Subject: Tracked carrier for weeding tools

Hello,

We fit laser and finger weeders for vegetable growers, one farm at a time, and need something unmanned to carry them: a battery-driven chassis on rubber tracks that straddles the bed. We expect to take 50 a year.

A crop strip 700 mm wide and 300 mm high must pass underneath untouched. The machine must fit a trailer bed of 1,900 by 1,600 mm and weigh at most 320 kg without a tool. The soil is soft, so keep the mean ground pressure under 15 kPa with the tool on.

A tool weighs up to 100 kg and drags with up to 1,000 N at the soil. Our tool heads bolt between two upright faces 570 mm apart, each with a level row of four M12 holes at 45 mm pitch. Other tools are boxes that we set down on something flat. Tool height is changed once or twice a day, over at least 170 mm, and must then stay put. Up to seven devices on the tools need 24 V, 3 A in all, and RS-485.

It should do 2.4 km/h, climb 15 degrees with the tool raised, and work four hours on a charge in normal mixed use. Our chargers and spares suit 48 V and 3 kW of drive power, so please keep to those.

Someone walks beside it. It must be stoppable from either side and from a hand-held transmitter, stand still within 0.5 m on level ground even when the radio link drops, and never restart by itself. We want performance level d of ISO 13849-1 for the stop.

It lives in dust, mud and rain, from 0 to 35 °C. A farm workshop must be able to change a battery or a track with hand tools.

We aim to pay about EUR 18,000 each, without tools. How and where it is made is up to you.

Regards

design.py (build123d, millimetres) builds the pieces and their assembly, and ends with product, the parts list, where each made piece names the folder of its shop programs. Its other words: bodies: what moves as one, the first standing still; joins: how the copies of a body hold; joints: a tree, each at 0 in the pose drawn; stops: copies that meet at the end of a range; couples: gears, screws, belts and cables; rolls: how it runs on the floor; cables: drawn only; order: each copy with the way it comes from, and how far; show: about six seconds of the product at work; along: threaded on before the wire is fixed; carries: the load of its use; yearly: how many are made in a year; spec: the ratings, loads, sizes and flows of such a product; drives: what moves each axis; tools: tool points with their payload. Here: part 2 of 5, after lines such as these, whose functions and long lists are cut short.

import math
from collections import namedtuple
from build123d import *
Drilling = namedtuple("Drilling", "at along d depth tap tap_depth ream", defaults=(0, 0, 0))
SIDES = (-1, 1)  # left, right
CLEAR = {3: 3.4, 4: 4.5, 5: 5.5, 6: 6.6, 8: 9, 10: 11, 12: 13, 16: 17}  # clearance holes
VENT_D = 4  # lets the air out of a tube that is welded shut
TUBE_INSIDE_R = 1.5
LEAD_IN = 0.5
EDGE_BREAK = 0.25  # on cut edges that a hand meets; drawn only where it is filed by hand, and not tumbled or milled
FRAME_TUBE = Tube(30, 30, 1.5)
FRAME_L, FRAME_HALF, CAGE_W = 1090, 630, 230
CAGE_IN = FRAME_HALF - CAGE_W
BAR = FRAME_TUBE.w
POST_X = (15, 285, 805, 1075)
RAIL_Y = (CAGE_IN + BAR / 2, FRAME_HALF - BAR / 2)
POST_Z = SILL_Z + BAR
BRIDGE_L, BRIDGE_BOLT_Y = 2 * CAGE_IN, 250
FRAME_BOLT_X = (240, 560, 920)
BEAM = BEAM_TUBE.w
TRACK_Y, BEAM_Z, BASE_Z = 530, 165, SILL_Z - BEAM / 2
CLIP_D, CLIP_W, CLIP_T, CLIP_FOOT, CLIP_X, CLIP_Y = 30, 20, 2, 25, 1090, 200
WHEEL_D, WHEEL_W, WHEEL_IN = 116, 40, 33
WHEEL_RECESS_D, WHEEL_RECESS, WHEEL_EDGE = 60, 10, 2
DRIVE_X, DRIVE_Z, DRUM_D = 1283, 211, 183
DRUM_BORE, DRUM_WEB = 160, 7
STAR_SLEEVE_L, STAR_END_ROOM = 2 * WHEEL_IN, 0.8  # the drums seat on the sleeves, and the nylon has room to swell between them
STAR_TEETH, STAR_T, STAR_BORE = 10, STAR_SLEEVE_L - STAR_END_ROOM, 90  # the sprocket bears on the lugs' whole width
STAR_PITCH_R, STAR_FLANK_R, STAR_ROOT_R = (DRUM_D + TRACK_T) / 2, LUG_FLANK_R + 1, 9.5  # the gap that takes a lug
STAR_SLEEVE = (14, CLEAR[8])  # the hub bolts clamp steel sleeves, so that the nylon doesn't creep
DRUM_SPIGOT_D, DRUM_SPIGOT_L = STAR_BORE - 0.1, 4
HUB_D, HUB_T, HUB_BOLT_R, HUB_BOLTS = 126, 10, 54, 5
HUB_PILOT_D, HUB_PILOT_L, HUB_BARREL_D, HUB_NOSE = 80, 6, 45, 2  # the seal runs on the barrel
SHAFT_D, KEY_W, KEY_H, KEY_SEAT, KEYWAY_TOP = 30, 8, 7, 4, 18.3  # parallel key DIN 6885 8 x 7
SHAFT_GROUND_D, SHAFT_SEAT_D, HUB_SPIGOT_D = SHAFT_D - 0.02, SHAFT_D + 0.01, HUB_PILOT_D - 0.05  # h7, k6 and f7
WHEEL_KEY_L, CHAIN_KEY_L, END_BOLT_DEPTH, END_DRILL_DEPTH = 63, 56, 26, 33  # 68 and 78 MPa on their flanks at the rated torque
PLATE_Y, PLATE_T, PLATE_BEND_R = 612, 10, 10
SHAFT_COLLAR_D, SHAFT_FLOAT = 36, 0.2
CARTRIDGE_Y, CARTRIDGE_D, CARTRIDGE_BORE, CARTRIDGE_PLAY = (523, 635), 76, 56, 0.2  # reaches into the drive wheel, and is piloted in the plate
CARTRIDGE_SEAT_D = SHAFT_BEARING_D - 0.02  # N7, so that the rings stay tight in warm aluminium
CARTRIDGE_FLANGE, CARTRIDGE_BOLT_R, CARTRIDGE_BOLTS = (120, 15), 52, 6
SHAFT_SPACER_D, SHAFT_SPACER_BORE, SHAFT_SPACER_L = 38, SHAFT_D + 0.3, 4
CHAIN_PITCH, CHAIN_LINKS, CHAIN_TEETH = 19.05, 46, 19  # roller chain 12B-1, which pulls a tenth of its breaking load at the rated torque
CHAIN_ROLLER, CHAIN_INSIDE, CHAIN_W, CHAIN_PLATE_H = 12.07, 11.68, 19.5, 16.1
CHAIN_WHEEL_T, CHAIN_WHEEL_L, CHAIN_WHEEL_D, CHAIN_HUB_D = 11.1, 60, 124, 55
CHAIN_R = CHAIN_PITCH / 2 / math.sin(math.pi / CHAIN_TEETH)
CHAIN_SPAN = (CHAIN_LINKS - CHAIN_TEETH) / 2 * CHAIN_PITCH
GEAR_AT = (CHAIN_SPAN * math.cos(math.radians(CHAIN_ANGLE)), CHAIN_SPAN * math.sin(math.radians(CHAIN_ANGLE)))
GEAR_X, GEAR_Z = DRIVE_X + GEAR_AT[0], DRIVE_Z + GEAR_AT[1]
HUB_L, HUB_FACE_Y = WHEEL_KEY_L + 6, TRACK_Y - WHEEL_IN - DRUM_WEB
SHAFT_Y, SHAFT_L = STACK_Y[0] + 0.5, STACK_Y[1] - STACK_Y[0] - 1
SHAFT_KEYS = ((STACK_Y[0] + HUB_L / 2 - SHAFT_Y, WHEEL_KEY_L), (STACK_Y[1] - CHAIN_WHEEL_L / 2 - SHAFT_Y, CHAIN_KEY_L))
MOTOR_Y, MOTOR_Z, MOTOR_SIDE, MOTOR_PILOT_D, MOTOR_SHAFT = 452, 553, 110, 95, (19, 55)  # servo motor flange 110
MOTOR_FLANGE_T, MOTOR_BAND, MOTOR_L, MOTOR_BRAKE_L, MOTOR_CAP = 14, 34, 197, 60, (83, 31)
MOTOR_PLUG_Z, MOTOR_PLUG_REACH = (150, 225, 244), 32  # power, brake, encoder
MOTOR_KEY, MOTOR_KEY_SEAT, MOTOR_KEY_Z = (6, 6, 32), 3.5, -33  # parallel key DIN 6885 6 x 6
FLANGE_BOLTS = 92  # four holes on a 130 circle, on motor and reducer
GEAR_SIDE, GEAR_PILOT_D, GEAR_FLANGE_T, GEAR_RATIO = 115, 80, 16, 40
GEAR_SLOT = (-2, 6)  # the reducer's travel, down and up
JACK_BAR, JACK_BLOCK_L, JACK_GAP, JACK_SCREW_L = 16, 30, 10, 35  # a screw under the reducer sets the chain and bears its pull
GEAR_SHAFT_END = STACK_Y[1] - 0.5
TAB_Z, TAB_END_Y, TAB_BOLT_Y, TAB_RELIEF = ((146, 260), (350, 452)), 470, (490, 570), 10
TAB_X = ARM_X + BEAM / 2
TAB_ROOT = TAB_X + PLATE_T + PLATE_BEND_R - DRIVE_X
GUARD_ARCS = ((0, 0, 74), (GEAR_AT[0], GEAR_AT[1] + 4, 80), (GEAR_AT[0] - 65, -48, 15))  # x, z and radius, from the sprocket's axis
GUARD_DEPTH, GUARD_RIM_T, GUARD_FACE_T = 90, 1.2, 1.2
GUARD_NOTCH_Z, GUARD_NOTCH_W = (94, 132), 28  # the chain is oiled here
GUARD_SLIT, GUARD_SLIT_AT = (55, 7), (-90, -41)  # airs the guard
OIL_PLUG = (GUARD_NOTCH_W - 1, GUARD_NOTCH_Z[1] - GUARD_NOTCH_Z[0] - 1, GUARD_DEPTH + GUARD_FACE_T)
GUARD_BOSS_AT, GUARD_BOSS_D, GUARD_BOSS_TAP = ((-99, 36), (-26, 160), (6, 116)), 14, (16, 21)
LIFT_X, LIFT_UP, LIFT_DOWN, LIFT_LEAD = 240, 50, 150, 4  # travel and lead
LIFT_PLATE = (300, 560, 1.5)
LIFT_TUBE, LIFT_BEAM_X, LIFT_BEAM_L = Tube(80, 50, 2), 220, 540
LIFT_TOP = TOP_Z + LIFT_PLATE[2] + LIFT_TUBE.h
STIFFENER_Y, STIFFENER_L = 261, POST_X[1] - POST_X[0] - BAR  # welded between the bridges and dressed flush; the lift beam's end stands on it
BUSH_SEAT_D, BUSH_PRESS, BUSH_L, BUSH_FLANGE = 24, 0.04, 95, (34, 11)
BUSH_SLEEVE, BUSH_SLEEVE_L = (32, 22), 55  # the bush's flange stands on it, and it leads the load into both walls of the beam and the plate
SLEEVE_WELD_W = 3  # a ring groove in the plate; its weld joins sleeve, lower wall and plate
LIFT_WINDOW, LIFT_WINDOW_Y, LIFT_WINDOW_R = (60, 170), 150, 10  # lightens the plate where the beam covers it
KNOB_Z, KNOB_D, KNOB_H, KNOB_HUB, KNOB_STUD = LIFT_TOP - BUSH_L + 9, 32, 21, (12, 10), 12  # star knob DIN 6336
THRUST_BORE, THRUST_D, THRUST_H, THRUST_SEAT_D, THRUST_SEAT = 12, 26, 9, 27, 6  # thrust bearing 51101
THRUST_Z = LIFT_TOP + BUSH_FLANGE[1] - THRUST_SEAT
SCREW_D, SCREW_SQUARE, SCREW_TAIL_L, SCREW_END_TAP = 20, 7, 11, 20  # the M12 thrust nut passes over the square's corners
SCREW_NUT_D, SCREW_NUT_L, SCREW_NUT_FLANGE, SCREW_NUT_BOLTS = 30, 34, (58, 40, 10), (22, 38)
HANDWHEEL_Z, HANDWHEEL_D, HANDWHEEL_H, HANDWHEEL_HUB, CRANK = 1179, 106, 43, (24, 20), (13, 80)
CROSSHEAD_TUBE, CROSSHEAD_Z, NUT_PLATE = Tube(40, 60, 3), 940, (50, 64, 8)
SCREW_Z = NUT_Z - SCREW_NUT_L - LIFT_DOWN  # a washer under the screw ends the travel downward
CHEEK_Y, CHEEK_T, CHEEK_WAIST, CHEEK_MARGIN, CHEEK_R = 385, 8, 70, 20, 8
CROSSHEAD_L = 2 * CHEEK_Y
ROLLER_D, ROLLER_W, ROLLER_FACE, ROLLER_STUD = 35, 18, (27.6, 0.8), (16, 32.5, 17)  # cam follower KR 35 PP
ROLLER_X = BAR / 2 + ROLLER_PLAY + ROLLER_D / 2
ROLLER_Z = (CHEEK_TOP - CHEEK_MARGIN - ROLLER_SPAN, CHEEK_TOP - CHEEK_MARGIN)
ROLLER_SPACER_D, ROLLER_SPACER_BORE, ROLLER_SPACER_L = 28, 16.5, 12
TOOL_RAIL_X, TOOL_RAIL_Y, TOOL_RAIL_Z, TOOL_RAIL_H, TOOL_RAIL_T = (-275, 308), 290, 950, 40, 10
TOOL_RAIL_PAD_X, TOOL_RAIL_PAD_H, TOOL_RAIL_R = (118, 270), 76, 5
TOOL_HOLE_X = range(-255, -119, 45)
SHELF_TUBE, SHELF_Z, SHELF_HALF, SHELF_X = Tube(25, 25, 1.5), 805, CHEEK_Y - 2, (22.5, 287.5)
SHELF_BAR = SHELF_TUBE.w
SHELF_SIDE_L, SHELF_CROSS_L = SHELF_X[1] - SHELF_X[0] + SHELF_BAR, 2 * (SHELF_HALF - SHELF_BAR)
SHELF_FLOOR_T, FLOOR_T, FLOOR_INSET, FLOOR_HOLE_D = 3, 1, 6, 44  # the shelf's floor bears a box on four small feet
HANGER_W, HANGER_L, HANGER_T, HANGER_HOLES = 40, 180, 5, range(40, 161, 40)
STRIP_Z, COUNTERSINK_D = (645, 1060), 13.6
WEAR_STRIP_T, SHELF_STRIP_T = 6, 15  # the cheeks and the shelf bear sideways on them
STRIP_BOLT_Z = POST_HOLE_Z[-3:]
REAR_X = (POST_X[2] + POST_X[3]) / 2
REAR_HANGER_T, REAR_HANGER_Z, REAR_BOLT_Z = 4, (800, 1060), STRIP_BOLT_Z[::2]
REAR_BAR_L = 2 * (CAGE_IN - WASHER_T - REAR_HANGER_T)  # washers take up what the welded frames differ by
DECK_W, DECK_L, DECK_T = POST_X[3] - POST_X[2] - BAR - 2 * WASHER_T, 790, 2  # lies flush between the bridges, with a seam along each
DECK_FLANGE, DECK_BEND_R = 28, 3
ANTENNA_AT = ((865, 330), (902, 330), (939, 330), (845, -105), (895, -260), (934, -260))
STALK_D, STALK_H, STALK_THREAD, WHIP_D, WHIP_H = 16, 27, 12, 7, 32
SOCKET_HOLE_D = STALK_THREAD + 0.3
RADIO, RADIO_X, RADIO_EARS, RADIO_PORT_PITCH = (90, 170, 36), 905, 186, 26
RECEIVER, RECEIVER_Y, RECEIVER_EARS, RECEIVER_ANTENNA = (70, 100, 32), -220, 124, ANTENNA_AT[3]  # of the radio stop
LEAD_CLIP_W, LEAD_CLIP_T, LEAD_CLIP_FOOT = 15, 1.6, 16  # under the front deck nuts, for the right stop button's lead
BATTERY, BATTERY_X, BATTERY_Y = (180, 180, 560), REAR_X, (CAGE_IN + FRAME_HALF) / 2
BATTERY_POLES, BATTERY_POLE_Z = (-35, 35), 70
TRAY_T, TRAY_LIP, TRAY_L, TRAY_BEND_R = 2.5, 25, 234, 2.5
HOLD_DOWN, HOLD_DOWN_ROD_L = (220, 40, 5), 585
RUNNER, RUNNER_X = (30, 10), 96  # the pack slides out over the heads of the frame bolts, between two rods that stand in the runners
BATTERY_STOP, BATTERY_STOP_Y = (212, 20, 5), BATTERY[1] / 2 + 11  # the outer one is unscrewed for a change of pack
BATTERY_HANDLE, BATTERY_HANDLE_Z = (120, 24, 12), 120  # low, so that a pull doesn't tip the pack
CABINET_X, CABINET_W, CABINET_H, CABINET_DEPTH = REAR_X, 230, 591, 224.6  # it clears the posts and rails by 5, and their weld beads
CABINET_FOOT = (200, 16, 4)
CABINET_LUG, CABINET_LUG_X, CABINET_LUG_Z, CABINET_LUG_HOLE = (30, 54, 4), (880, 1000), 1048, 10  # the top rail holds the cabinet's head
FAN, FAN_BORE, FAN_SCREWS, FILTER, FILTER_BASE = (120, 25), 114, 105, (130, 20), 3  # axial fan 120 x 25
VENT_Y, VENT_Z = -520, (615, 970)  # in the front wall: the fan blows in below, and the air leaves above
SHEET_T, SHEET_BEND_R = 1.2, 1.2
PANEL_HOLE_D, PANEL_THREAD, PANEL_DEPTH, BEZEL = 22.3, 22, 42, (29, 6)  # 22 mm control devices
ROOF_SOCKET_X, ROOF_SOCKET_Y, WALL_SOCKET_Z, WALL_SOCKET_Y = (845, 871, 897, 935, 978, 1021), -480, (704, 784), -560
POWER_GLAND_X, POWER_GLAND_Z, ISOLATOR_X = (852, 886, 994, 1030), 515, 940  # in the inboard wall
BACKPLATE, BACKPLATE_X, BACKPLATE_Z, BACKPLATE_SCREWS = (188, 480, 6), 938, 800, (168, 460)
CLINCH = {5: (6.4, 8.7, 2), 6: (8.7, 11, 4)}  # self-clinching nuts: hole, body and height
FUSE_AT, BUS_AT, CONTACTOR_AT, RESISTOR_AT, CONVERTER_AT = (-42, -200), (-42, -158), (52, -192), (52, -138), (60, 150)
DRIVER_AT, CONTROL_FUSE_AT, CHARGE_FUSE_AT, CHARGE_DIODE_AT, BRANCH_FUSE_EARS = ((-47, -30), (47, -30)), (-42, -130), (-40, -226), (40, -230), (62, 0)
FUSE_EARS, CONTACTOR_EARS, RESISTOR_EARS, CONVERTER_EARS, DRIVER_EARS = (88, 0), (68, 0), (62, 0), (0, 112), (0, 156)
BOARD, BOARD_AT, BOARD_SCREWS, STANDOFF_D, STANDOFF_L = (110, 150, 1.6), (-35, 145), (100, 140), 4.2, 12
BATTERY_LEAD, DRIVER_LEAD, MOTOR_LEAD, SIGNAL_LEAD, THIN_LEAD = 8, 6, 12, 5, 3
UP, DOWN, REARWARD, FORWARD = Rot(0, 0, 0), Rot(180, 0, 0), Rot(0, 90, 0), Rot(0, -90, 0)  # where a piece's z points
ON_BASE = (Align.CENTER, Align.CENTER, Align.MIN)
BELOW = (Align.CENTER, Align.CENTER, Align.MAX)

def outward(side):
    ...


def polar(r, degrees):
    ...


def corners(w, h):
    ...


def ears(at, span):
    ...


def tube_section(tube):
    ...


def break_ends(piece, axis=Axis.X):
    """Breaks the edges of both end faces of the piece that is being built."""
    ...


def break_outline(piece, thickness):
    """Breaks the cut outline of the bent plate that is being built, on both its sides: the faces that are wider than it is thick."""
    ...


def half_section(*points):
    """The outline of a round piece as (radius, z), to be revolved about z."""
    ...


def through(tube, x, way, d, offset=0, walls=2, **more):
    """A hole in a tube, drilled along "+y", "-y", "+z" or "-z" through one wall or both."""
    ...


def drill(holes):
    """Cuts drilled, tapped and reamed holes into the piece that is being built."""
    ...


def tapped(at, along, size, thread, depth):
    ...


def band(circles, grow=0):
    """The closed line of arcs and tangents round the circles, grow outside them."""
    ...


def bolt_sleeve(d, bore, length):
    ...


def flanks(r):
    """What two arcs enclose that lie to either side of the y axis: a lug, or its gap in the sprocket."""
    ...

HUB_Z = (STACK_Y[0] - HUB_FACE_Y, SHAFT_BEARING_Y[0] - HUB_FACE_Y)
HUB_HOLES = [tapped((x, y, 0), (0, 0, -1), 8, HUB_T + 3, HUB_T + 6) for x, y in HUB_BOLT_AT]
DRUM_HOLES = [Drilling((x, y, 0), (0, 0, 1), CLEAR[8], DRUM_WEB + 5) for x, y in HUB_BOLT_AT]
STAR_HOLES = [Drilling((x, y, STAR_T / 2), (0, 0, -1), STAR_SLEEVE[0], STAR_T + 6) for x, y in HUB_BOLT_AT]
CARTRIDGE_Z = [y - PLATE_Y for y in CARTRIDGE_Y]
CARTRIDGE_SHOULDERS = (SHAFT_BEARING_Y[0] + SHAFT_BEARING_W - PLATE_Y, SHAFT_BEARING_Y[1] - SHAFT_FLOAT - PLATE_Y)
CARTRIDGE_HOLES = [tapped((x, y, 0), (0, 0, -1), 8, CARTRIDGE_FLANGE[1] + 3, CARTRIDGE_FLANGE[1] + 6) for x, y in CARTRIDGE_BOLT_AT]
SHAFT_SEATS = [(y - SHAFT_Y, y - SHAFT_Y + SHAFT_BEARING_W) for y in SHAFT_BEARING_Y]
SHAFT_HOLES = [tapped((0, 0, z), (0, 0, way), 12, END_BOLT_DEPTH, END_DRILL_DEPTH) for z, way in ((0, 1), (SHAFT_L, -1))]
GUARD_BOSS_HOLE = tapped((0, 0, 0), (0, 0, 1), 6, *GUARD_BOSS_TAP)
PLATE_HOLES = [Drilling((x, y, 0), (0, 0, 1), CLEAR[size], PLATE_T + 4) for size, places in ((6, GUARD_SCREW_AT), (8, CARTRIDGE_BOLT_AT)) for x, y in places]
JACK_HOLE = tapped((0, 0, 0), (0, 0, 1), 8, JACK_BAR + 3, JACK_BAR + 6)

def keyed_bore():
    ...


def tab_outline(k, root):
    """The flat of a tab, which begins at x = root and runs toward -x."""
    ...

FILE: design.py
def drive_plate_outline(tab_reach=0):
    """The plate about the sprocket's axis, with the bends of its tabs run out flat by tab_reach."""
    with BuildSketch() as outline:
        add(Face(band(list(GUARD_ARCS))))
        for low, high in TAB_Z:
            with Locations((TAB_ROOT, low - DRIVE_Z)):
                Rectangle(DRUM_D, high - low, align=(Align.MAX, Align.MIN), mode=Mode.SUBTRACT)
            with Locations((TAB_ROOT - tab_reach, low - DRIVE_Z)):
                Rectangle(tab_reach + BEAM, high - low, align=(Align.MIN, Align.MIN))
        with Locations(*[(TAB_ROOT + TAB_RELIEF, z - DRIVE_Z) for z in (TAB_Z[0][1] + TAB_RELIEF / 2, TAB_Z[1][0] - TAB_RELIEF / 2, TAB_Z[1][1] + TAB_RELIEF / 2)]):
            with Locations((-BEAM, 0)):
                SlotOverall(2 * BEAM, TAB_RELIEF, mode=Mode.SUBTRACT)
        Circle((CARTRIDGE_D + CARTRIDGE_PLAY) / 2, mode=Mode.SUBTRACT)
        with Locations((GEAR_AT[0], GEAR_AT[1] + sum(GEAR_SLOT) / 2)):  # the reducer slides up to tighten the chain
            SlotCenterToCenter(GEAR_SLOT[1] - GEAR_SLOT[0], GEAR_PILOT_D + 0.5, rotation=90, mode=Mode.SUBTRACT)
            with Locations(*corners(FLANGE_BOLTS, FLANGE_BOLTS)):
                SlotCenterToCenter(GEAR_SLOT[1] - GEAR_SLOT[0], PLATE_T, rotation=90, mode=Mode.SUBTRACT)
    return outline.sketch


def make_left_drive_plate():
    face = TAB_X - DRIVE_X
    with BuildPart() as plate:
        extrude(drive_plate_outline(), PLATE_T)
        for k, (low, high) in enumerate(TAB_Z):
            with BuildSketch(Plane.XZ.offset(DRIVE_Z - high)):  # a tab, bent inboard
                with Locations((TAB_ROOT, -PLATE_BEND_R)):
                    Circle(PLATE_BEND_R + PLATE_T)
                    Circle(PLATE_BEND_R, mode=Mode.SUBTRACT)
                    Rectangle(BEAM, BEAM, align=(Align.MAX, Align.MIN), mode=Mode.INTERSECT)
            extrude(amount=high - low)
            extrude(Pos(face, 0, 0) * FORWARD * tab_outline(k, -PLATE_BEND_R), PLATE_T, dir=(1, 0, 0))
        break_outline(plate, PLATE_T)
        drill(PLATE_HOLES)
        drill([Drilling((face, z - DRIVE_Z, y - PLATE_Y), (1, 0, 0), CLEAR[10], PLATE_T) for z in (BEAM_Z, BASE_Z) for y in TAB_BOLT_Y])
    return plate.part


def make_right_drive_plate():
    with BuildPart() as plate:
        add(mirror(make_left_drive_plate(), Plane.XY, mode=Mode.PRIVATE))
    return plate.part


def make_jack_block():
    with BuildPart() as block:
        Box(JACK_BLOCK_L, JACK_BAR, JACK_BAR, align=ON_BASE)
        drill([JACK_HOLE])
    return block.part


def make_drive_shaft():
    with BuildPart() as shaft:
        Cylinder(SHAFT_GROUND_D / 2, SHAFT_L, align=ON_BASE)
        chamfer(shaft.edges().filter_by(GeomType.CIRCLE), 1)
        for d, start, end in ((SHAFT_SEAT_D, SHAFT_SEATS[0][0], SHAFT_SEATS[1][1]), (SHAFT_COLLAR_D, SHAFT_SEATS[0][1], SHAFT_SEATS[1][0])):
            with Locations((0, 0, start)):
                Cylinder(d / 2, end - start, align=ON_BASE)
        with BuildSketch(Plane.YZ.offset(SHAFT_D / 2 - KEY_SEAT)):
            for z, length in SHAFT_KEYS:
                with Locations((0, z)):
                    SlotOverall(length, KEY_W, rotation=90)
        extrude(amount=KEY_SEAT, mode=Mode.SUBTRACT)
        drill(SHAFT_HOLES)
    return shaft.part


def make_drive_hub():
    with BuildPart() as hub:  # the flange's face, which bears on the inner drum, is z = 0
        with Locations((0, 0, HUB_Z[0])):
            Cylinder(HUB_BARREL_D / 2, HUB_L, align=ON_BASE)
        chamfer(hub.faces().sort_by(Axis.Z)[-1].edges(), HUB_NOSE)  # leads into the seal and clears the outer ring
        Cylinder(HUB_D / 2, HUB_T, align=BELOW)
        Cylinder(HUB_SPIGOT_D / 2, HUB_PILOT_L, align=ON_BASE)
        chamfer(hub.edges().filter_by(GeomType.CIRCLE).filter_by(lambda e: e.radius > HUB_BARREL_D / 2 + 1).group_by(Axis.Z)[-1], LEAD_IN)
        Hole(SHAFT_D / 2)
        chamfer(hub.edges().filter_by(GeomType.CIRCLE).group_by(Edge.radius)[0], LEAD_IN)
        extrude(keyed_bore(), HUB_L, both=True, mode=Mode.SUBTRACT)
        drill(HUB_HOLES)
    return hub.part


def sprocket_gap():
    with BuildSketch() as gap:
        add(flanks(STAR_FLANK_R), rotation=90)
        fillet(gap.vertices().sort_by(Axis.X)[0], STAR_ROOT_R)
    return gap.sketch


def make_track_sprocket():
    gap = sprocket_gap()
    with BuildPart() as sprocket:
        Cylinder(DRUM_D / 2, STAR_T)
        Hole(STAR_BORE / 2)
        chamfer(sprocket.edges().filter_by(GeomType.CIRCLE).group_by(Edge.radius)[0], LEAD_IN)
        with BuildSketch():
            with PolarLocations(STAR_PITCH_R, STAR_TEETH, start_angle=180 / STAR_TEETH):
                add(gap)
        extrude(amount=STAR_T / 2, both=True, mode=Mode.SUBTRACT)
        drill(STAR_HOLES)
    return sprocket.part


def make_sprocket_sleeve():
    return bolt_sleeve(*STAR_SLEEVE, STAR_SLEEVE_L)


def make_drive_drum():
    with BuildPart() as drum:
        Cylinder(DRUM_D / 2, WHEEL_W, align=ON_BASE)
        chamfer(drum.edges().filter_by(GeomType.CIRCLE), WHEEL_EDGE)
        Cylinder(DRUM_SPIGOT_D / 2, DRUM_SPIGOT_L, align=BELOW)  # centres the sprocket
        chamfer(drum.faces().sort_by(Axis.Z)[0].edges(), LEAD_IN)
        with Locations((0, 0, WHEEL_W)):
            CounterBoreHole(HUB_PILOT_D / 2, DRUM_BORE / 2, WHEEL_W - DRUM_WEB)
        chamfer(drum.edges().filter_by(GeomType.CIRCLE).group_by(Edge.radius)[0].sort_by(Axis.Z)[-1], LEAD_IN)
        drill(DRUM_HOLES)
    return drum.part


def make_shaft_spacer():
    with BuildPart() as spacer:
        Cylinder(SHAFT_SPACER_D / 2, SHAFT_SPACER_L, align=ON_BASE)
        Hole(SHAFT_SPACER_BORE / 2)
    return spacer.part


def guard_notch():
    with BuildSketch() as notch:
        with Locations((GEAR_AT[0] - GUARD_ARCS[1][2], GUARD_NOTCH_Z[0])):
            Rectangle(2 * GUARD_NOTCH_W, GUARD_NOTCH_Z[1] - GUARD_NOTCH_Z[0], align=(Align.CENTER, Align.MIN))
    return notch.sketch


def make_guard_face():
    with BuildPart() as face:
        with BuildSketch():
            add(Face(band(list(GUARD_ARCS))))
            add(guard_notch(), mode=Mode.SUBTRACT)
            with Locations(GUARD_SLIT_AT):
                SlotOverall(*GUARD_SLIT, mode=Mode.SUBTRACT)
        extrude(amount=GUARD_FACE_T / 2, both=True)
        chamfer([edge for side in face.faces().filter_by(Axis.Z) for edge in side.inner_wires()[0].edges()], EDGE_BREAK)
    return face.part


def make_guard_rim():
    with BuildPart() as rim:
        with BuildSketch():
            add(Face(band(list(GUARD_ARCS)), [band(list(GUARD_ARCS), -GUARD_RIM_T)]))
            add(guard_notch(), mode=Mode.SUBTRACT)
        extrude(amount=GUARD_DEPTH / 2, both=True)
    return rim.part


def make_oil_plug():
    with BuildPart() as plug:
        Box(*OIL_PLUG, align=ON_BASE)
        drill([GUARD_BOSS_HOLE])
    return plug.part


def make_guard_boss():
    with BuildPart() as boss:
        Cylinder(GUARD_BOSS_D / 2, GUARD_DEPTH, align=ON_BASE)
        drill([GUARD_BOSS_HOLE])
    return boss.part


def make_bearing_cartridge():
    (start, end), (inner, outer), seat, bore = CARTRIDGE_Z, CARTRIDGE_SHOULDERS, CARTRIDGE_SEAT_D / 2, CARTRIDGE_BORE / 2
    with BuildPart() as cartridge:  # the flange's face, which bears on the plate, is z = 0
        with Locations((0, 0, start)):
            Cylinder(CARTRIDGE_D / 2, end - start, align=ON_BASE)
        chamfer(cartridge.edges().filter_by(GeomType.CIRCLE), 1)
        Cylinder(CARTRIDGE_FLANGE[0] / 2, CARTRIDGE_FLANGE[1], align=BELOW)
        revolve(half_section((0, start), (seat + LEAD_IN, start), (seat, start + LEAD_IN), (seat, inner), (bore, inner), (bore, outer), (seat, outer),
                             (seat, end - LEAD_IN), (seat + LEAD_IN, end), (0, end)), Axis.Z, mode=Mode.SUBTRACT)  # seats of two 6206 and a seal
        drill(CARTRIDGE_HOLES)
    return cartridge.part


def make_key(width, high, length, floor=SHAFT_D / 2 - KEY_SEAT):
    with BuildPart() as key:
        with BuildSketch(Plane.YZ.offset(floor)):
            SlotOverall(length, width, rotation=90)
        extrude(amount=high)
    return key.part


def make_chain_wheel():
    seat = 0.505 * CHAIN_ROLLER
    with BuildPart() as wheel:
        with BuildSketch():
            Circle(CHAIN_WHEEL_D / 2)
            with PolarLocations(CHAIN_R, CHAIN_TEETH):
                Circle(seat, mode=Mode.SUBTRACT)
                Polygon(polar(seat, -115), polar(seat, -115) + polar(CHAIN_ROLLER, -25), polar(seat, 115) + polar(CHAIN_ROLLER, 25), polar(seat, 115), align=None, mode=Mode.SUBTRACT)
        extrude(amount=CHAIN_WHEEL_T / 2, both=True)
        Cylinder(CHAIN_HUB_D / 2, CHAIN_WHEEL_L - CHAIN_WHEEL_T / 2, align=ON_BASE)
        extrude(keyed_bore(), CHAIN_WHEEL_L, both=True, mode=Mode.SUBTRACT)
    return wheel.part


def make_chain():
    run, step = CHAIN_SPAN / CHAIN_PITCH, 360 / CHAIN_TEETH
    half = [Vector(k * CHAIN_PITCH, CHAIN_R) if k < run else Vector(CHAIN_SPAN, 0) + polar(CHAIN_R, 90 - (k - run) * step) for k in range(CHAIN_LINKS // 2)]
    pins = half + [Vector(CHAIN_SPAN, 0) - p for p in half]
    links = [Location((p + q) / 2, math.degrees(math.atan2(q.Y - p.Y, q.X - p.X))) for p, q in zip(pins, pins[1:] + pins[:1])]
    with BuildPart() as chain:
        with BuildSketch(Plane.XY.offset(CHAIN_INSIDE / 2)):
            with Locations(*pins):
                Circle(CHAIN_PLATE_H / 2)
            with Locations(*links):
                Rectangle(CHAIN_PITCH, CHAIN_ROLLER + 1)
        extrude(amount=(CHAIN_W - CHAIN_INSIDE) / 2)
        mirror(about=Plane.XY)
        with Locations(*pins):
            Cylinder(CHAIN_ROLLER / 2, CHAIN_INSIDE)
    return chain.part


# Reducer: z is the motor's axis, x runs outward along the output; the origin is where the two meet.
GEAR_FACE, GEAR_TOP = PLATE_Y - MOTOR_Y, MOTOR_Z - GEAR_Z
GEAR_HOLES = ([Drilling((GEAR_FACE, u, v), (-1, 0, 0), 8, GEAR_FLANGE_T) for u, v in corners(FLANGE_BOLTS, FLANGE_BOLTS)]
              + [Drilling((u, v, GEAR_TOP), (0, 0, -1), 8, 20) for u, v in corners(FLANGE_BOLTS, FLANGE_BOLTS)])
GEAR_OUTPUT_L = GEAR_SHAFT_END - MOTOR_Y
GEAR_OUTPUT_HOLE = Drilling((0, 0, GEAR_OUTPUT_L), (0, 0, -1), 12, END_BOLT_DEPTH)
GEAR_SHOULDER = GEAR_OUTPUT_L + 0.5 - CHAIN_WHEEL_L
MOTOR_KEY_FLOOR = MOTOR_SHAFT[0] / 2 - MOTOR_KEY_SEAT


def make_reducer_case():
    with BuildPart() as case:
        Box(GEAR_SIDE, GEAR_SIDE, GEAR_SIDE)
        fillet(case.edges().filter_by(Axis.X), 12)
        with BuildSketch(Plane.XY.offset(GEAR_SIDE / 4)):  # motor adapter
            RectangleRounded(MOTOR_SIDE, MOTOR_SIDE, 6)
        extrude(amount=GEAR_TOP - GEAR_SIDE / 4)
        with Locations(REARWARD):  # planetary stages and output pilot
            Cylinder(GEAR_SIDE / 2 - 3, GEAR_FACE, align=ON_BASE)
            Cylinder(GEAR_PILOT_D / 2, GEAR_FACE + PLATE_T - 1, align=ON_BASE)
        with BuildSketch(Plane.YZ.offset(GEAR_FACE)):
            RectangleRounded(GEAR_SIDE, GEAR_SIDE, 12)
        extrude(amount=-GEAR_FLANGE_T)
        with Locations(Pos(0, 0, GEAR_TOP)):
            CounterBoreHole(22.05, MOTOR_PILOT_D / 2 + 0.02, 6, GEAR_TOP + 24)
        with Locations(Pos(GEAR_FACE + PLATE_T, 0, 0) * REARWARD):
            Hole(20.05, GEAR_FACE + PLATE_T - 20)
        with Locations(Pos(GEAR_SIDE / 2, 0, 0) * REARWARD):
            Cylinder(45.05, 60, align=ON_BASE, mode=Mode.SUBTRACT)
        drill(GEAR_HOLES)
    return case.part


def make_reducer_input():
    with BuildPart() as shaft:  # keyed hub for the motor's shaft
        with Locations((0, 0, GEAR_TOP - 6)):
            Cylinder(22, GEAR_TOP + 18, align=BELOW)
            Hole(MOTOR_SHAFT[0] / 2, MOTOR_SHAFT[1] - 4)
            Box(MOTOR_KEY_FLOOR + MOTOR_KEY[1] + 0.3, MOTOR_KEY[0], MOTOR_SHAFT[1] - 4, align=(Align.MIN, Align.CENTER, Align.MAX), mode=Mode.SUBTRACT)
    return shaft.part


def make_reducer_output():
    with BuildPart() as shaft:
        revolve(half_section((0, 22.2), (20, 22.2), (20, GEAR_SIDE / 2), (45, GEAR_SIDE / 2), (45, GEAR_SIDE / 2 + 60), (20, GEAR_SIDE / 2 + 60), (20, GEAR_SHOULDER),
                             (SHAFT_D / 2, GEAR_SHOULDER), (SHAFT_D / 2, GEAR_OUTPUT_L - 1), (SHAFT_D / 2 - 1, GEAR_OUTPUT_L), (0, GEAR_OUTPUT_L)), Axis.Z)
        with BuildSketch(Plane.YZ.offset(SHAFT_D / 2 - KEY_SEAT)):
            with Locations((0, GEAR_SHOULDER + CHAIN_WHEEL_L / 2)):
                SlotOverall(CHAIN_KEY_L, KEY_W, rotation=90)
        extrude(amount=KEY_SEAT, mode=Mode.SUBTRACT)
        drill([GEAR_OUTPUT_HOLE])
    return shaft.part


# Motor: the flange lies on z = 0, x points outward, the plugs look inboard.
MOTOR_TOP = MOTOR_L + MOTOR_BRAKE_L
MOTOR_PLUGS = ((0, MOTOR_PLUG_Z[0], 28), (-26, MOTOR_PLUG_Z[1], 16), (26, MOTOR_PLUG_Z[2], 16))  # y, z, diameter
MOTOR_PLUG_DROP = 45


def motor_section():
    with BuildSketch() as section:
        Rectangle(MOTOR_SIDE, MOTOR_SIDE)
        with Locations(*corners(MOTOR_SIDE, MOTOR_SIDE)):  # the way down to the flange screws
            RectangleRounded(38, 38, 9, mode=Mode.SUBTRACT)
    return section.sketch


def make_motor_case():
    with BuildPart() as case:
        extrude(motor_section(), MOTOR_L)
        with BuildSketch(Plane.XY.offset(MOTOR_BAND)):  # flutes
            with PolarLocations(MOTOR_SIDE / 2, 4):
                with Locations((0, -24), (0, 24)):
                    Rectangle(4, 4)
        extrude(amount=MOTOR_L, mode=Mode.SUBTRACT)
        with BuildSketch():
            RectangleRounded(MOTOR_SIDE, MOTOR_SIDE, 6)
            with Locations(*corners(FLANGE_BOLTS, FLANGE_BOLTS)):
                Circle(CLEAR[8] / 2, mode=Mode.SUBTRACT)
        extrude(amount=MOTOR_FLANGE_T)
        Cylinder(MOTOR_PILOT_D / 2, 5, align=BELOW)
        Hole(12.55)
        with Locations((0, 0, MOTOR_BAND)):  # the stator's bore
            Cylinder(29, MOTOR_L - 2 * MOTOR_BAND, align=ON_BASE, mode=Mode.SUBTRACT)
        drill([Drilling((MOTOR_SIDE / 2, y, MOTOR_L - 8), (-1, 0, 0), 6, 3) for y in (-17, 0, 17)])
    return case.part


def make_motor_rotor():
    r, length = MOTOR_SHAFT[0] / 2, MOTOR_SHAFT[1]
    with BuildPart() as rotor:  # shaft, magnets, brake disc and encoder disc
        revolve(half_section((0, -length), (r - 1, -length), (r, 1 - length), (r, -6), (12.5, -6), (12.5, MOTOR_BAND), (28.5, MOTOR_BAND), (28.5, MOTOR_L - MOTOR_BAND),
                             (12.5, MOTOR_L - MOTOR_BAND), (12.5, MOTOR_L + 10), (38, MOTOR_L + 10), (38, MOTOR_L + 16), (6, MOTOR_L + 16), (6, MOTOR_TOP + 10),
                             (20, MOTOR_TOP + 10), (20, MOTOR_TOP + 12), (0, MOTOR_TOP + 12)), Axis.Z)
        with BuildSketch(Plane.YZ.offset(MOTOR_KEY_FLOOR)):
            with Locations((0, MOTOR_KEY_Z)):
                SlotOverall(MOTOR_KEY[2], MOTOR_KEY[0], rotation=90)
        extrude(amount=MOTOR_KEY_SEAT, mode=Mode.SUBTRACT)
    return rotor.part


def make_motor_brake():
    with BuildPart() as brake:
        extrude(motor_section(), MOTOR_BRAKE_L)
        chamfer(brake.faces().sort_by(Axis.Z)[0].edges(), 1)
        Cylinder(40, 16.3, align=ON_BASE, mode=Mode.SUBTRACT)
        Hole(6.2)
    return brake.part


def make_motor_encoder():
    with BuildPart() as encoder:
        Cylinder(26, 20, align=ON_BASE)
        Cylinder(6.2, 10, align=ON_BASE, mode=Mode.SUBTRACT)
        with Locations((0, 0, 11)):
            Cylinder(21, 4, mode=Mode.SUBTRACT)
    return encoder.part


def make_motor_cap():
    with BuildPart() as cap:
        Cylinder(MOTOR_CAP[0] / 2, MOTOR_CAP[1], align=ON_BASE)
        fillet(cap.faces().sort_by(Axis.Z)[-1].edges(), 3)
        Cylinder(MOTOR_CAP[0] / 2 - 3, MOTOR_CAP[1] - 3, align=ON_BASE, mode=Mode.SUBTRACT)
    return cap.part


def make_motor_plug(d):
    with BuildPart() as plug:  # keyed socket with its angled plug, the cable leaves downward
        with Locations(FORWARD):
            Cylinder(d / 2, MOTOR_PLUG_REACH + d / 2, align=ON_BASE)
        with Locations((-MOTOR_PLUG_REACH, 0, 0)):
            Cylinder(0.4 * d, MOTOR_PLUG_DROP, align=BELOW)
    return plug.part


# ---------------------------------------------------------------- Tool lift

LIFT_OFFSET = LIFT_BEAM_X - LIFT_X
LIFT_BEAM_HOLES = [through(LIFT_TUBE, LIFT_BEAM_L / 2, "-z", BUSH_SLEEVE[0], LIFT_OFFSET)]
STIFFENER_HOLES = [through(FRAME_TUBE, STIFFENER_L / 2, "+z", VENT_D, walls=1)]
BUSH_SEAT = Drilling((0, 0, 0), (0, 0, -1), BUSH_SEAT_D - 0.5, BUSH_SLEEVE_L + 2, ream=BUSH_SEAT_D)
KNOB_HOLE = tapped((-BUSH_SEAT_D / 2 - BUSH_PRESS / 2, 0, KNOB_Z - LIFT_TOP), (1, 0, 0), 6, 10, 12)
NUT_SEAT_D, RAIL_SEAT_PLAY = SCREW_NUT_D + 0.4, 0.2
CROSSHEAD_HOLES = [through(CROSSHEAD_TUBE, CROSSHEAD_L / 2, "-z", SCREW_NUT_D + 1)]
NUT_PLATE_HOLES = [tapped((x, y, 0), (0, 0, -1), 6, NUT_PLATE[2] + 2, NUT_PLATE[2] + 5) for x, y in corners(*SCREW_NUT_BOLTS)]
ROLLER_AT = [(k * ROLLER_X, z) for z in ROLLER_Z for k in (-1, 1)]  # from the lift post's axis
CHEEK_HOLES = [Drilling((u, z - CROSSHEAD_Z, CHEEK_T / 2), (0, 0, -1), ROLLER_STUD[0] - 0.5, CHEEK_T + 2, ream=ROLLER_STUD[0]) for u, z in ROLLER_AT]
SHELF_CROSS_HOLES = [through(SHELF_TUBE, SHELF_BAR, "+y", VENT_D, walls=1)]

STRIP_HOLES = [(0, z - STRIP_Z[0]) for z in STRIP_BOLT_Z]


def make_lift_plate():
    with BuildPart() as plate:
        with BuildSketch():
            RectangleRounded(*LIFT_PLATE[:2], 3, align=(Align.MIN, Align.CENTER))
            with Locations(*[(x, k * BRIDGE_BOLT_Y) for x in POST_X[:2] for k in (-1, 1)]):
                Circle(CLEAR[8] / 2, mode=Mode.SUBTRACT)
            with Locations((LIFT_X, 0)):
                Circle(BUSH_SLEEVE[0] / 2 + SLEEVE_WELD_W, mode=Mode.SUBTRACT)
            with Locations(*[(LIFT_BEAM_X, side * LIFT_WINDOW_Y) for side in SIDES]):
                RectangleRounded(*LIFT_WINDOW, LIFT_WINDOW_R, mode=Mode.SUBTRACT)
        extrude(amount=LIFT_PLATE[2])
    return plate.part


def make_lift_beam():
    with BuildPart() as beam:
        extrude(tube_section(LIFT_TUBE), LIFT_BEAM_L)
        drill(LIFT_BEAM_HOLES)
    return beam.part


def make_bush_sleeve():
    with BuildPart() as sleeve:  # welded all round in both walls of the beam, dressed flush on top, then reamed
        Cylinder(BUSH_SLEEVE[0] / 2, BUSH_SLEEVE_L, align=BELOW)
        drill([BUSH_SEAT])
        chamfer(sleeve.faces().sort_by(Axis.Z)[-1].inner_wires()[0].edges(), LEAD_IN)
    return sleeve.part


def make_lift_stiffener():
    with BuildPart() as stiffener:
        extrude(tube_section(FRAME_TUBE), STIFFENER_L)
        drill(STIFFENER_HOLES)
    return stiffener.part


def make_screw_bush():
    with BuildPart() as bush:
        Cylinder((BUSH_SEAT_D + BUSH_PRESS) / 2, BUSH_L, align=BELOW)
        chamfer(bush.faces().sort_by(Axis.Z)[0].edges(), 1)
        Cylinder(BUSH_FLANGE[0] / 2, BUSH_FLANGE[1], align=ON_BASE)
        with Locations((0, 0, BUSH_FLANGE[1])):
            CounterBoreHole(THRUST_BORE / 2, THRUST_SEAT_D / 2, THRUST_SEAT)
        chamfer(bush.faces().sort_by(Axis.Z)[-1].edges(), LEAD_IN)
        drill([KNOB_HOLE])
    return bush.part


def make_star_knob():
    with BuildPart() as knob:
        with BuildSketch(Plane.XY.offset(KNOB_HUB[1])) as star:
            Circle(KNOB_D / 2)
            with PolarLocations(0.56 * KNOB_D, 7):
                Circle(0.15 * KNOB_D, mode=Mode.SUBTRACT)
            fillet(star.vertices(), 2)
        extrude(amount=KNOB_H - KNOB_HUB[1])
        Cylinder(KNOB_HUB[0] / 2, KNOB_HUB[1], align=ON_BASE)
        Cylinder(KNOB_HOLE.tap / 2, KNOB_STUD, align=BELOW)
    return knob.part


def make_crosshead():
    with BuildPart() as head:
        extrude(tube_section(CROSSHEAD_TUBE), CROSSHEAD_L)
        drill(CROSSHEAD_HOLES)
    return head.part


def nut_plate_outline():
    with BuildSketch() as outline:
        RectangleRounded(*NUT_PLATE[:2], 3)
        Circle(NUT_SEAT_D / 2, mode=Mode.SUBTRACT)
    return outline.sketch


def make_nut_plate():
    with BuildPart() as plate:
        extrude(nut_plate_outline(), -NUT_PLATE[2])
        drill(NUT_PLATE_HOLES)
    return plate.part


def make_roller_cheek():
    low, high = (z - CROSSHEAD_Z for z in ROLLER_Z)
    head, waist, edge = ROLLER_X + CHEEK_MARGIN, CHEEK_WAIST / 2, CHEEK_MARGIN
    ear, ear_half = POST_X[1] - LIFT_X + CROSSHEAD_TUBE.w / 2 + CHEEK_R, CROSSHEAD_TUBE.h / 2 + CHEEK_R  # the crosshead is welded to the ear
    taper = 2 * (head - waist)
    with BuildPart() as cheek:
        with BuildSketch() as outline:
            Polygon((-head, low - edge), (head, low - edge), (head, low + edge), (waist, low + edge + taper), (waist, high - edge - taper), (head, high - edge),
                    (head, high + edge), (-head, high + edge), (-ear, ear_half), (-ear, -ear_half), (-waist, waist - ear - ear_half),
                    (-waist, low + edge + taper), (-head, low + edge), align=None)
            fillet(outline.vertices(), CHEEK_R)
        extrude(amount=CHEEK_T / 2, both=True)
        drill(CHEEK_HOLES)
    return cheek.part


def make_roller_stud():
    (face, collar), (d, length, _) = ROLLER_FACE, ROLLER_STUD
    with BuildPart() as stud:  # the face that is clamped is z = 0
        Cylinder(d / 2, length, align=BELOW)
        Cylinder(face / 2, ROLLER_W + 2 * collar, align=ON_BASE)
        with Locations((0, 0, collar)):  # the needles' race
            Cylinder(face / 2, ROLLER_W, align=ON_BASE, mode=Mode.SUBTRACT)
            Cylinder(face / 2 - 2, ROLLER_W, align=ON_BASE)
        extrude(hexagon(8, ROLLER_W + 2 * collar), -6, mode=Mode.SUBTRACT)
    return stud.part


def make_lift_roller():
    with BuildPart() as roller:
        with Locations((0, 0, ROLLER_FACE[1] + ROLLER_W / 2)):
            Cylinder(ROLLER_D / 2, ROLLER_W - 0.1)
        chamfer(roller.edges().filter_by(GeomType.CIRCLE), 0.6)
        Hole(ROLLER_FACE[0] / 2 - 1.97)
    return roller.part


def make_roller_spacer():
    with BuildPart() as spacer:
        Cylinder(ROLLER_SPACER_D / 2, ROLLER_SPACER_L, align=ON_BASE)
        Hole(ROLLER_SPACER_BORE / 2)
    return spacer.part


def make_tool_rail():
    with BuildPart() as rail:
        with BuildSketch() as outline:
            with Locations((TOOL_RAIL_X[0], 0)):
                RectangleRounded(TOOL_RAIL_X[1] - TOOL_RAIL_X[0], TOOL_RAIL_H, 2, align=(Align.MIN, Align.CENTER))
            with Locations((TOOL_RAIL_PAD_X[0], CROSSHEAD_Z - TOOL_RAIL_Z)):
                RectangleRounded(TOOL_RAIL_PAD_X[1] - TOOL_RAIL_PAD_X[0], TOOL_RAIL_PAD_H, 2, align=(Align.MIN, Align.CENTER))
            fillet([v for v in outline.vertices() if math.dist((v.X, abs(v.Y)), (TOOL_RAIL_PAD_X[0], TOOL_RAIL_H / 2)) < 0.1], TOOL_RAIL_R)
            with Locations(*[(x, 0) for x in (*TOOL_HOLE_X, *SHELF_X)]):
                Circle(CLEAR[12] / 2, mode=Mode.SUBTRACT)
            with Locations((LIFT_X, CROSSHEAD_Z - TOOL_RAIL_Z)):  # the crosshead passes through, and is welded all round
                RectangleRounded(CROSSHEAD_TUBE.w + 2 * RAIL_SEAT_PLAY, CROSSHEAD_TUBE.h + 2 * RAIL_SEAT_PLAY, CROSSHEAD_TUBE.wall + TUBE_INSIDE_R, mode=Mode.SUBTRACT)
        extrude(amount=TOOL_RAIL_T / 2, both=True)
    return rail.part


def make_hanger():
    with BuildPart() as hanger:
        with BuildSketch() as outline:
            Rectangle(HANGER_W, HANGER_L, align=(Align.CENTER, Align.MIN))
            fillet(outline.vertices().group_by(Axis.Y)[-1], HANGER_T)
            with Locations(*[(0, z) for z in HANGER_HOLES]):
                Circle(CLEAR[12] / 2, mode=Mode.SUBTRACT)
        extrude(amount=HANGER_T / 2, both=True)
    return hanger.part


def make_shelf_side_bar():
    with BuildPart() as bar:
        extrude(tube_section(SHELF_TUBE), SHELF_SIDE_L)
        break_ends(bar)
    return bar.part


def make_shelf_cross_bar():
    with BuildPart() as bar:
        extrude(tube_section(SHELF_TUBE), SHELF_CROSS_L)
        drill(SHELF_CROSS_HOLES)
    return bar.part


def make_shelf_floor():
    with BuildPart() as floor:
        with BuildSketch():
            with Locations((sum(SHELF_X) / 2, 0)):
                RectangleRounded(SHELF_SIDE_L - 2 * FLOOR_INSET, 2 * (SHELF_HALF - FLOOR_INSET), 3)
            with Locations((LIFT_X, 0)):  # the screw passes
                Circle(FLOOR_HOLE_D / 2, mode=Mode.SUBTRACT)
        extrude(amount=SHELF_FLOOR_T)
    return floor.part


def guide_strip(thickness):
    with BuildPart() as strip:
        Box(BAR, STRIP_Z[1] - STRIP_Z[0], thickness, align=(Align.CENTER, Align.MIN, Align.MIN))
        with Locations(*[(x, y, thickness) for x, y in STRIP_HOLES]):
            CounterSinkHole(CLEAR[6] / 2, COUNTERSINK_D / 2, counter_sink_angle=90)
    return strip.part


def make_wear_strip():
    return guide_strip(WEAR_STRIP_T)


def make_shelf_strip():
    return guide_strip(SHELF_STRIP_T)


SCREW_SHOULDER, SCREW_SEAT, SCREW_NECK = LIFT_TOP - BUSH_L - 0.3 - SCREW_Z, THRUST_Z + THRUST_H - SCREW_Z, HANDWHEEL_Z - SCREW_Z
SCREW_TAIL = SCREW_NECK + HANDWHEEL_HUB[1]
JOURNAL_D = THRUST_BORE - 0.05
SCREW_END_HOLE = Drilling((0, 0, 0), (0, 0, 1), 8, SCREW_END_TAP)


def make_lead_screw():
    journal, square = JOURNAL_D / 2, SCREW_SQUARE - 0.05
    with BuildPart() as screw:  # journal, M12, square and M6 above the Tr20 x 4, whose thread is drawn plain
        revolve(half_section((0, 0), (SCREW_D / 2 - 2, 0), (SCREW_D / 2, 2), (SCREW_D / 2, SCREW_SHOULDER), (journal, SCREW_SHOULDER), (journal, SCREW_SEAT - 1),
                             (6, SCREW_SEAT - 1), (6, SCREW_NECK), (3, SCREW_NECK), (3, SCREW_TAIL + SCREW_TAIL_L), (0, SCREW_TAIL + SCREW_TAIL_L)), Axis.Z)
        with Locations((0, 0, SCREW_NECK)):
            Box(square, square, HANDWHEEL_HUB[1] - 1, align=ON_BASE)
        drill([SCREW_END_HOLE])
    return screw.part


def make_lead_nut():
    with BuildPart() as nut:
        with BuildSketch():
            Circle(SCREW_NUT_FLANGE[0] / 2)
            Rectangle(SCREW_NUT_FLANGE[1], SCREW_NUT_FLANGE[0], mode=Mode.INTERSECT)
            with Locations(*corners(*SCREW_NUT_BOLTS)):
                Circle(CLEAR[6] / 2, mode=Mode.SUBTRACT)
        extrude(amount=SCREW_NUT_FLANGE[2])
        Cylinder(SCREW_NUT_D / 2, SCREW_NUT_L, align=BELOW)
        Hole(SCREW_D / 2 + 0.03)
    return nut.part


def make_handwheel():
    r, hub, rim = HANDWHEEL_D / 2, HANDWHEEL_HUB[0] / 2, 5
    with BuildPart() as wheel:
        revolve(half_section((0, 0), (hub, 0), (r - 3, HANDWHEEL_H - 2 * rim + 1), (r - 2 * rim + 3, HANDWHEEL_H - rim), (hub + 8, HANDWHEEL_HUB[1]), (0, HANDWHEEL_HUB[1])), Axis.Z)
        with Locations((0, 0, HANDWHEEL_H - rim)):
            Torus(r - rim, rim)
            with Locations((CRANK[0] / 2 + 0.5 - r, 0, 0)):
                Cylinder(CRANK[0] / 2, CRANK[1] + rim, align=ON_BASE)
        fillet(wheel.faces().sort_by(Axis.Z)[-1].edges(), 3)
        Box(SCREW_SQUARE, SCREW_SQUARE, 2 * HANDWHEEL_H, mode=Mode.SUBTRACT)
    return wheel.part


def make_thrust_race():
    with BuildPart() as race:  # housing washer with the caged balls
        Cylinder(THRUST_D / 2, 3, align=ON_BASE)
        Cylinder(THRUST_D / 2 - 1, THRUST_H - 3, align=ON_BASE)
        Hole(THRUST_BORE / 2 + 0.5)
    return race.part


def make_thrust_washer():
    with BuildPart() as washer:
        with Locations((0, 0, THRUST_H)):
            Cylinder(THRUST_D / 2 - 0.1, 3, align=BELOW)
        Hole(THRUST_BORE / 2)
    return washer.part


# ---------------------------------------------------------------- Rear bay

REAR_BAR_HOLES = [through(SHELF_TUBE, SHELF_BAR, "+y", VENT_D, walls=1)]
RADIO_SCREW_AT = ears((RADIO_X, 0), (0, RADIO_EARS)) + ears((RADIO_X, RECEIVER_Y), (0, RECEIVER_EARS))
RADIO_ANTENNAS = sorted((at for at in ANTENNA_AT if at != RECEIVER_ANTENNA), key=lambda at: at[::-1])
RADIO_PORT_AT = [(RADIO_X, (k - (len(RADIO_ANTENNAS) - 1) / 2) * RADIO_PORT_PITCH) for k in range(len(RADIO_ANTENNAS))]
DECK_HOLE_AT = [(x - REAR_X, -y) for x, y in ANTENNA_AT]
TRAY_HOLES = [(FRAME_BOLT_X[2] - BATTERY_X, y - BATTERY_Y, CLEAR[8]) for y in RAIL_Y]
RUNNER_HOLES = [tapped((0, k * BATTERY_STOP_Y, RUNNER[1]), (0, 0, -1), 6, RUNNER[1] + 2, RUNNER[1] + 5) for k in (-1, 0, 1)]


def channel(width, height, t, r):
    """The section of a sheet with both edges bent up."""
    with BuildSketch() as section:
        RectangleRounded(width, 2 * height, r + t, align=(Align.CENTER, Align.MIN))
        with Locations((0, t)):
            RectangleRounded(width - 2 * t, 2 * height, r, align=(Align.CENTER, Align.MIN), mode=Mode.SUBTRACT)
        Rectangle(width, height, align=(Align.CENTER, Align.MIN), mode=Mode.INTERSECT)
    return Plane.XZ * section.sketch


def make_rear_bar():
    with BuildPart() as bar:
        extrude(tube_section(SHELF_TUBE), REAR_BAR_L)
        drill(REAR_BAR_HOLES)
    return bar.part


def make_rear_hanger():
    with BuildPart() as hanger:
        with BuildSketch():
            RectangleRounded(BAR, REAR_HANGER_Z[1] - REAR_HANGER_Z[0], 2, align=(Align.CENTER, Align.MIN))
            with Locations(*[(0, z - REAR_HANGER_Z[0]) for z in REAR_BOLT_Z]):
                Circle(CLEAR[6] / 2, mode=Mode.SUBTRACT)
        extrude(amount=REAR_HANGER_T / 2, both=True)
    return hanger.part


def make_rear_floor():
    with BuildPart() as floor:
        with BuildSketch():
            RectangleRounded(POST_X[3] - POST_X[2] + SHELF_BAR - 2 * FLOOR_INSET, REAR_BAR_L - 2 * FLOOR_INSET, 3)
            with Locations(*[(x - REAR_X, y) for x, y in RADIO_SCREW_AT]):
                Circle(CLEAR[4] / 2, mode=Mode.SUBTRACT)
        extrude(amount=FLOOR_T)
    return floor.part


def make_deck():
    with BuildPart() as deck:  # drawn upside down, on its top face
        extrude(channel(DECK_W, DECK_FLANGE, DECK_T, DECK_BEND_R), DECK_L / 2, both=True)
        break_ends(deck, Axis.Y)
        drill([Drilling((x, y, 0), (0, 0, 1), SOCKET_HOLE_D, DECK_T) for x, y in DECK_HOLE_AT])
        drill([Drilling((k * DECK_W / 2, side * BRIDGE_BOLT_Y, BAR / 2), (-k, 0, 0), CLEAR[6], DECK_T) for k in (-1, 1) for side in SIDES])
    return deck.part


def make_battery_tray():
    with BuildPart() as tray:
        extrude(channel(TRAY_L, TRAY_LIP, TRAY_T, TRAY_BEND_R), CAGE_W / 2, both=True)
        for x, y, d in TRAY_HOLES:
            with Locations((x, y)):
                Hole(d / 2)
    return tray.part


def make_battery_runner():
    with BuildPart() as runner:
        Box(RUNNER[0], CAGE_W, RUNNER[1], align=ON_BASE)
        drill(RUNNER_HOLES)
    return runner.part


def make_battery_stop():
    with BuildPart() as stop:
        with BuildSketch():
            RectangleRounded(*BATTERY_STOP[:2], 3)
            with Locations((-RUNNER_X, 0), (RUNNER_X, 0)):
                Circle(CLEAR[6] / 2, mode=Mode.SUBTRACT)
        extrude(amount=BATTERY_STOP[2])
    return stop.part


def make_hold_down():
    with BuildPart() as bar:
        with BuildSketch():
            RectangleRounded(*HOLD_DOWN[:2], HOLD_DOWN[2])
            with Locations((-RUNNER_X, 0), (RUNNER_X, 0)):
                Circle(CLEAR[6] / 2, mode=Mode.SUBTRACT)
        extrude(amount=HOLD_DOWN[2])
    return bar.part


def make_battery():
    with BuildPart() as battery:
        Box(*BATTERY, align=ON_BASE)
        fillet(battery.edges().filter_by(Axis.Z), 6)
        with Locations(*[Pos(x, -BATTERY[1] / 2, BATTERY_POLE_Z) * outward(-1) for x in BATTERY_POLES]):  # shrouded poles
            Cylinder(13, 16, align=ON_BASE)
        with BuildSketch(Plane.XY.offset(BATTERY_HANDLE_Z)):
            with Locations((0, BATTERY[1] / 2)):
                RectangleRounded(BATTERY_HANDLE[0], 2 * BATTERY_HANDLE[1], 10)
                RectangleRounded(BATTERY_HANDLE[0] - 10, 2 * BATTERY_HANDLE[1] - 10, 5, mode=Mode.SUBTRACT)
        extrude(amount=BATTERY_HANDLE[2])
    return battery.part


def radio_case(size, span, ports):
    with BuildPart() as radio:
        Box(*size, align=ON_BASE)
        fillet(radio.edges().filter_by(Axis.Z), 5)
        mounting_ears((0, span), 40)
        with Locations(*[(0, y, size[2]) for y in ports]):  # SMA sockets
            Cylinder(4, PORT_H, align=ON_BASE)
        with Locations((size[0] / 3, -size[1] / 3, size[2])):  # M12 socket
            Cylinder(7, PORT_H, align=ON_BASE)
    return radio.part


def make_radio():
    return radio_case(RADIO, RADIO_EARS, [y for _, y in RADIO_PORT_AT])


def make_stop_receiver():
    return radio_case(RECEIVER, RECEIVER_EARS, [0])


def make_stalk_base():
    with BuildPart() as base:
        Cylinder(STALK_D / 2, STALK_H, align=ON_BASE)
        chamfer(base.faces().sort_by(Axis.Z)[-1].edges(), 2)
        with Locations((0, 0, STALK_H / 3), (0, 0, 2 * STALK_H / 3)):
            Torus(STALK_D / 2, 0.8, mode=Mode.SUBTRACT)
        Cylinder(STALK_THREAD / 2, 10, align=BELOW)
        with Locations((0, 0, STALK_H)):
            Hole(WHIP_D / 2, WHIP_D)
    return base.part


def make_stalk_tip():
    with BuildPart() as tip:
        with Locations((0, 0, STALK_H)):
            Cone(WHIP_D / 2 + 1, WHIP_D / 2 - 0.5, WHIP_H, align=ON_BASE)
            Cylinder(WHIP_D / 2, WHIP_D, align=BELOW)
        fillet(tip.faces().sort_by(Axis.Z)[-1].edges(), 2)
    return tip.part


def loop_clamp(d, width, t, foot, screw):
    with BuildPart() as clip:
        with BuildSketch(Plane.XZ):
            Rectangle(foot + CLEAR[screw], t, align=(Align.MIN, Align.MIN))
            with Locations((0, d / 2 + t)):
                Circle(d / 2 + t)
                Circle(d / 2, mode=Mode.SUBTRACT)
        extrude(amount=width / 2, both=True)
        with Locations((foot, 0)):
            Hole(CLEAR[screw] / 2)
    return clip.part


def make_cable_clip():
    return loop_clamp(CLIP_D, CLIP_W, CLIP_T, CLIP_FOOT, 8)


def make_lead_clip():
    return loop_clamp(SIGNAL_LEAD, LEAD_CLIP_W, LEAD_CLIP_T, LEAD_CLIP_FOOT, 6)


# ---------------------------------------------------------------- Cabinet, TIG welded: z points out of the door, y is up

CABINET_Z = POST_Z + CABINET_FOOT[2] + CABINET_H / 2
SHELL_W = CABINET_W - 2 * SHEET_T
BACKPLATE_SCREW_AT = [(BACKPLATE_X + u, BACKPLATE_Z + v) for u, v in corners(*BACKPLATE_SCREWS)]
SHELL_BACK_HOLES = ([(x - CABINET_X, POWER_GLAND_Z - CABINET_Z, 20.3) for x in POWER_GLAND_X] + [(ISOLATOR_X - CABINET_X, POWER_GLAND_Z - CABINET_Z, PANEL_HOLE_D)]
                    + [(x - CABINET_X, z - CABINET_Z, CLINCH[5][0]) for x, z in BACKPLATE_SCREW_AT]
                    + [(x - CABINET_X, CABINET_LUG_Z - CABINET_Z, CLINCH[6][0]) for x in CABINET_LUG_X])
SHELL_LEG_HOLES = ([(1, x - CABINET_X, -ROOF_SOCKET_Y - CAGE_IN, SOCKET_HOLE_D) for x in ROOF_SOCKET_X]  # roof or floor, across, depth, diameter
                   + [(-1, FRAME_BOLT_X[2] - CABINET_X, y - CAGE_IN, CLEAR[8]) for y in RAIL_Y])
UNIT_SCREW_AT = [p for at, span in ((FUSE_AT, FUSE_EARS), (BUS_AT, FUSE_EARS), (CONTACTOR_AT, CONTACTOR_EARS), (RESISTOR_AT, RESISTOR_EARS), (CONVERTER_AT, CONVERTER_EARS),
                                    (DRIVER_AT[0], DRIVER_EARS), (DRIVER_AT[1], DRIVER_EARS), (CONTROL_FUSE_AT, BRANCH_FUSE_EARS),
                                    (CHARGE_FUSE_AT, BRANCH_FUSE_EARS), (CHARGE_DIODE_AT, BRANCH_FUSE_EARS)) for p in ears(at, span)]
BOARD_SCREW_AT = [(BOARD_AT[0] + u, BOARD_AT[1] + v) for u, v in corners(*BOARD_SCREWS)]
BACKPLATE_HOLES = [tapped((u, v, 0), (0, 0, -1), 4, BACKPLATE[2] + 2, BACKPLATE[2] + 4) for u, v in UNIT_SCREW_AT]
STANDOFF_HOLES = [Drilling((u, v, 0), (0, 0, -1), STANDOFF_D, BACKPLATE[2] + 3) for u, v in BOARD_SCREW_AT]
VENT_SCREW_AT = [(VENT_Y + u, z + v) for z in VENT_Z for u, v in corners(FAN_SCREWS, FAN_SCREWS)]
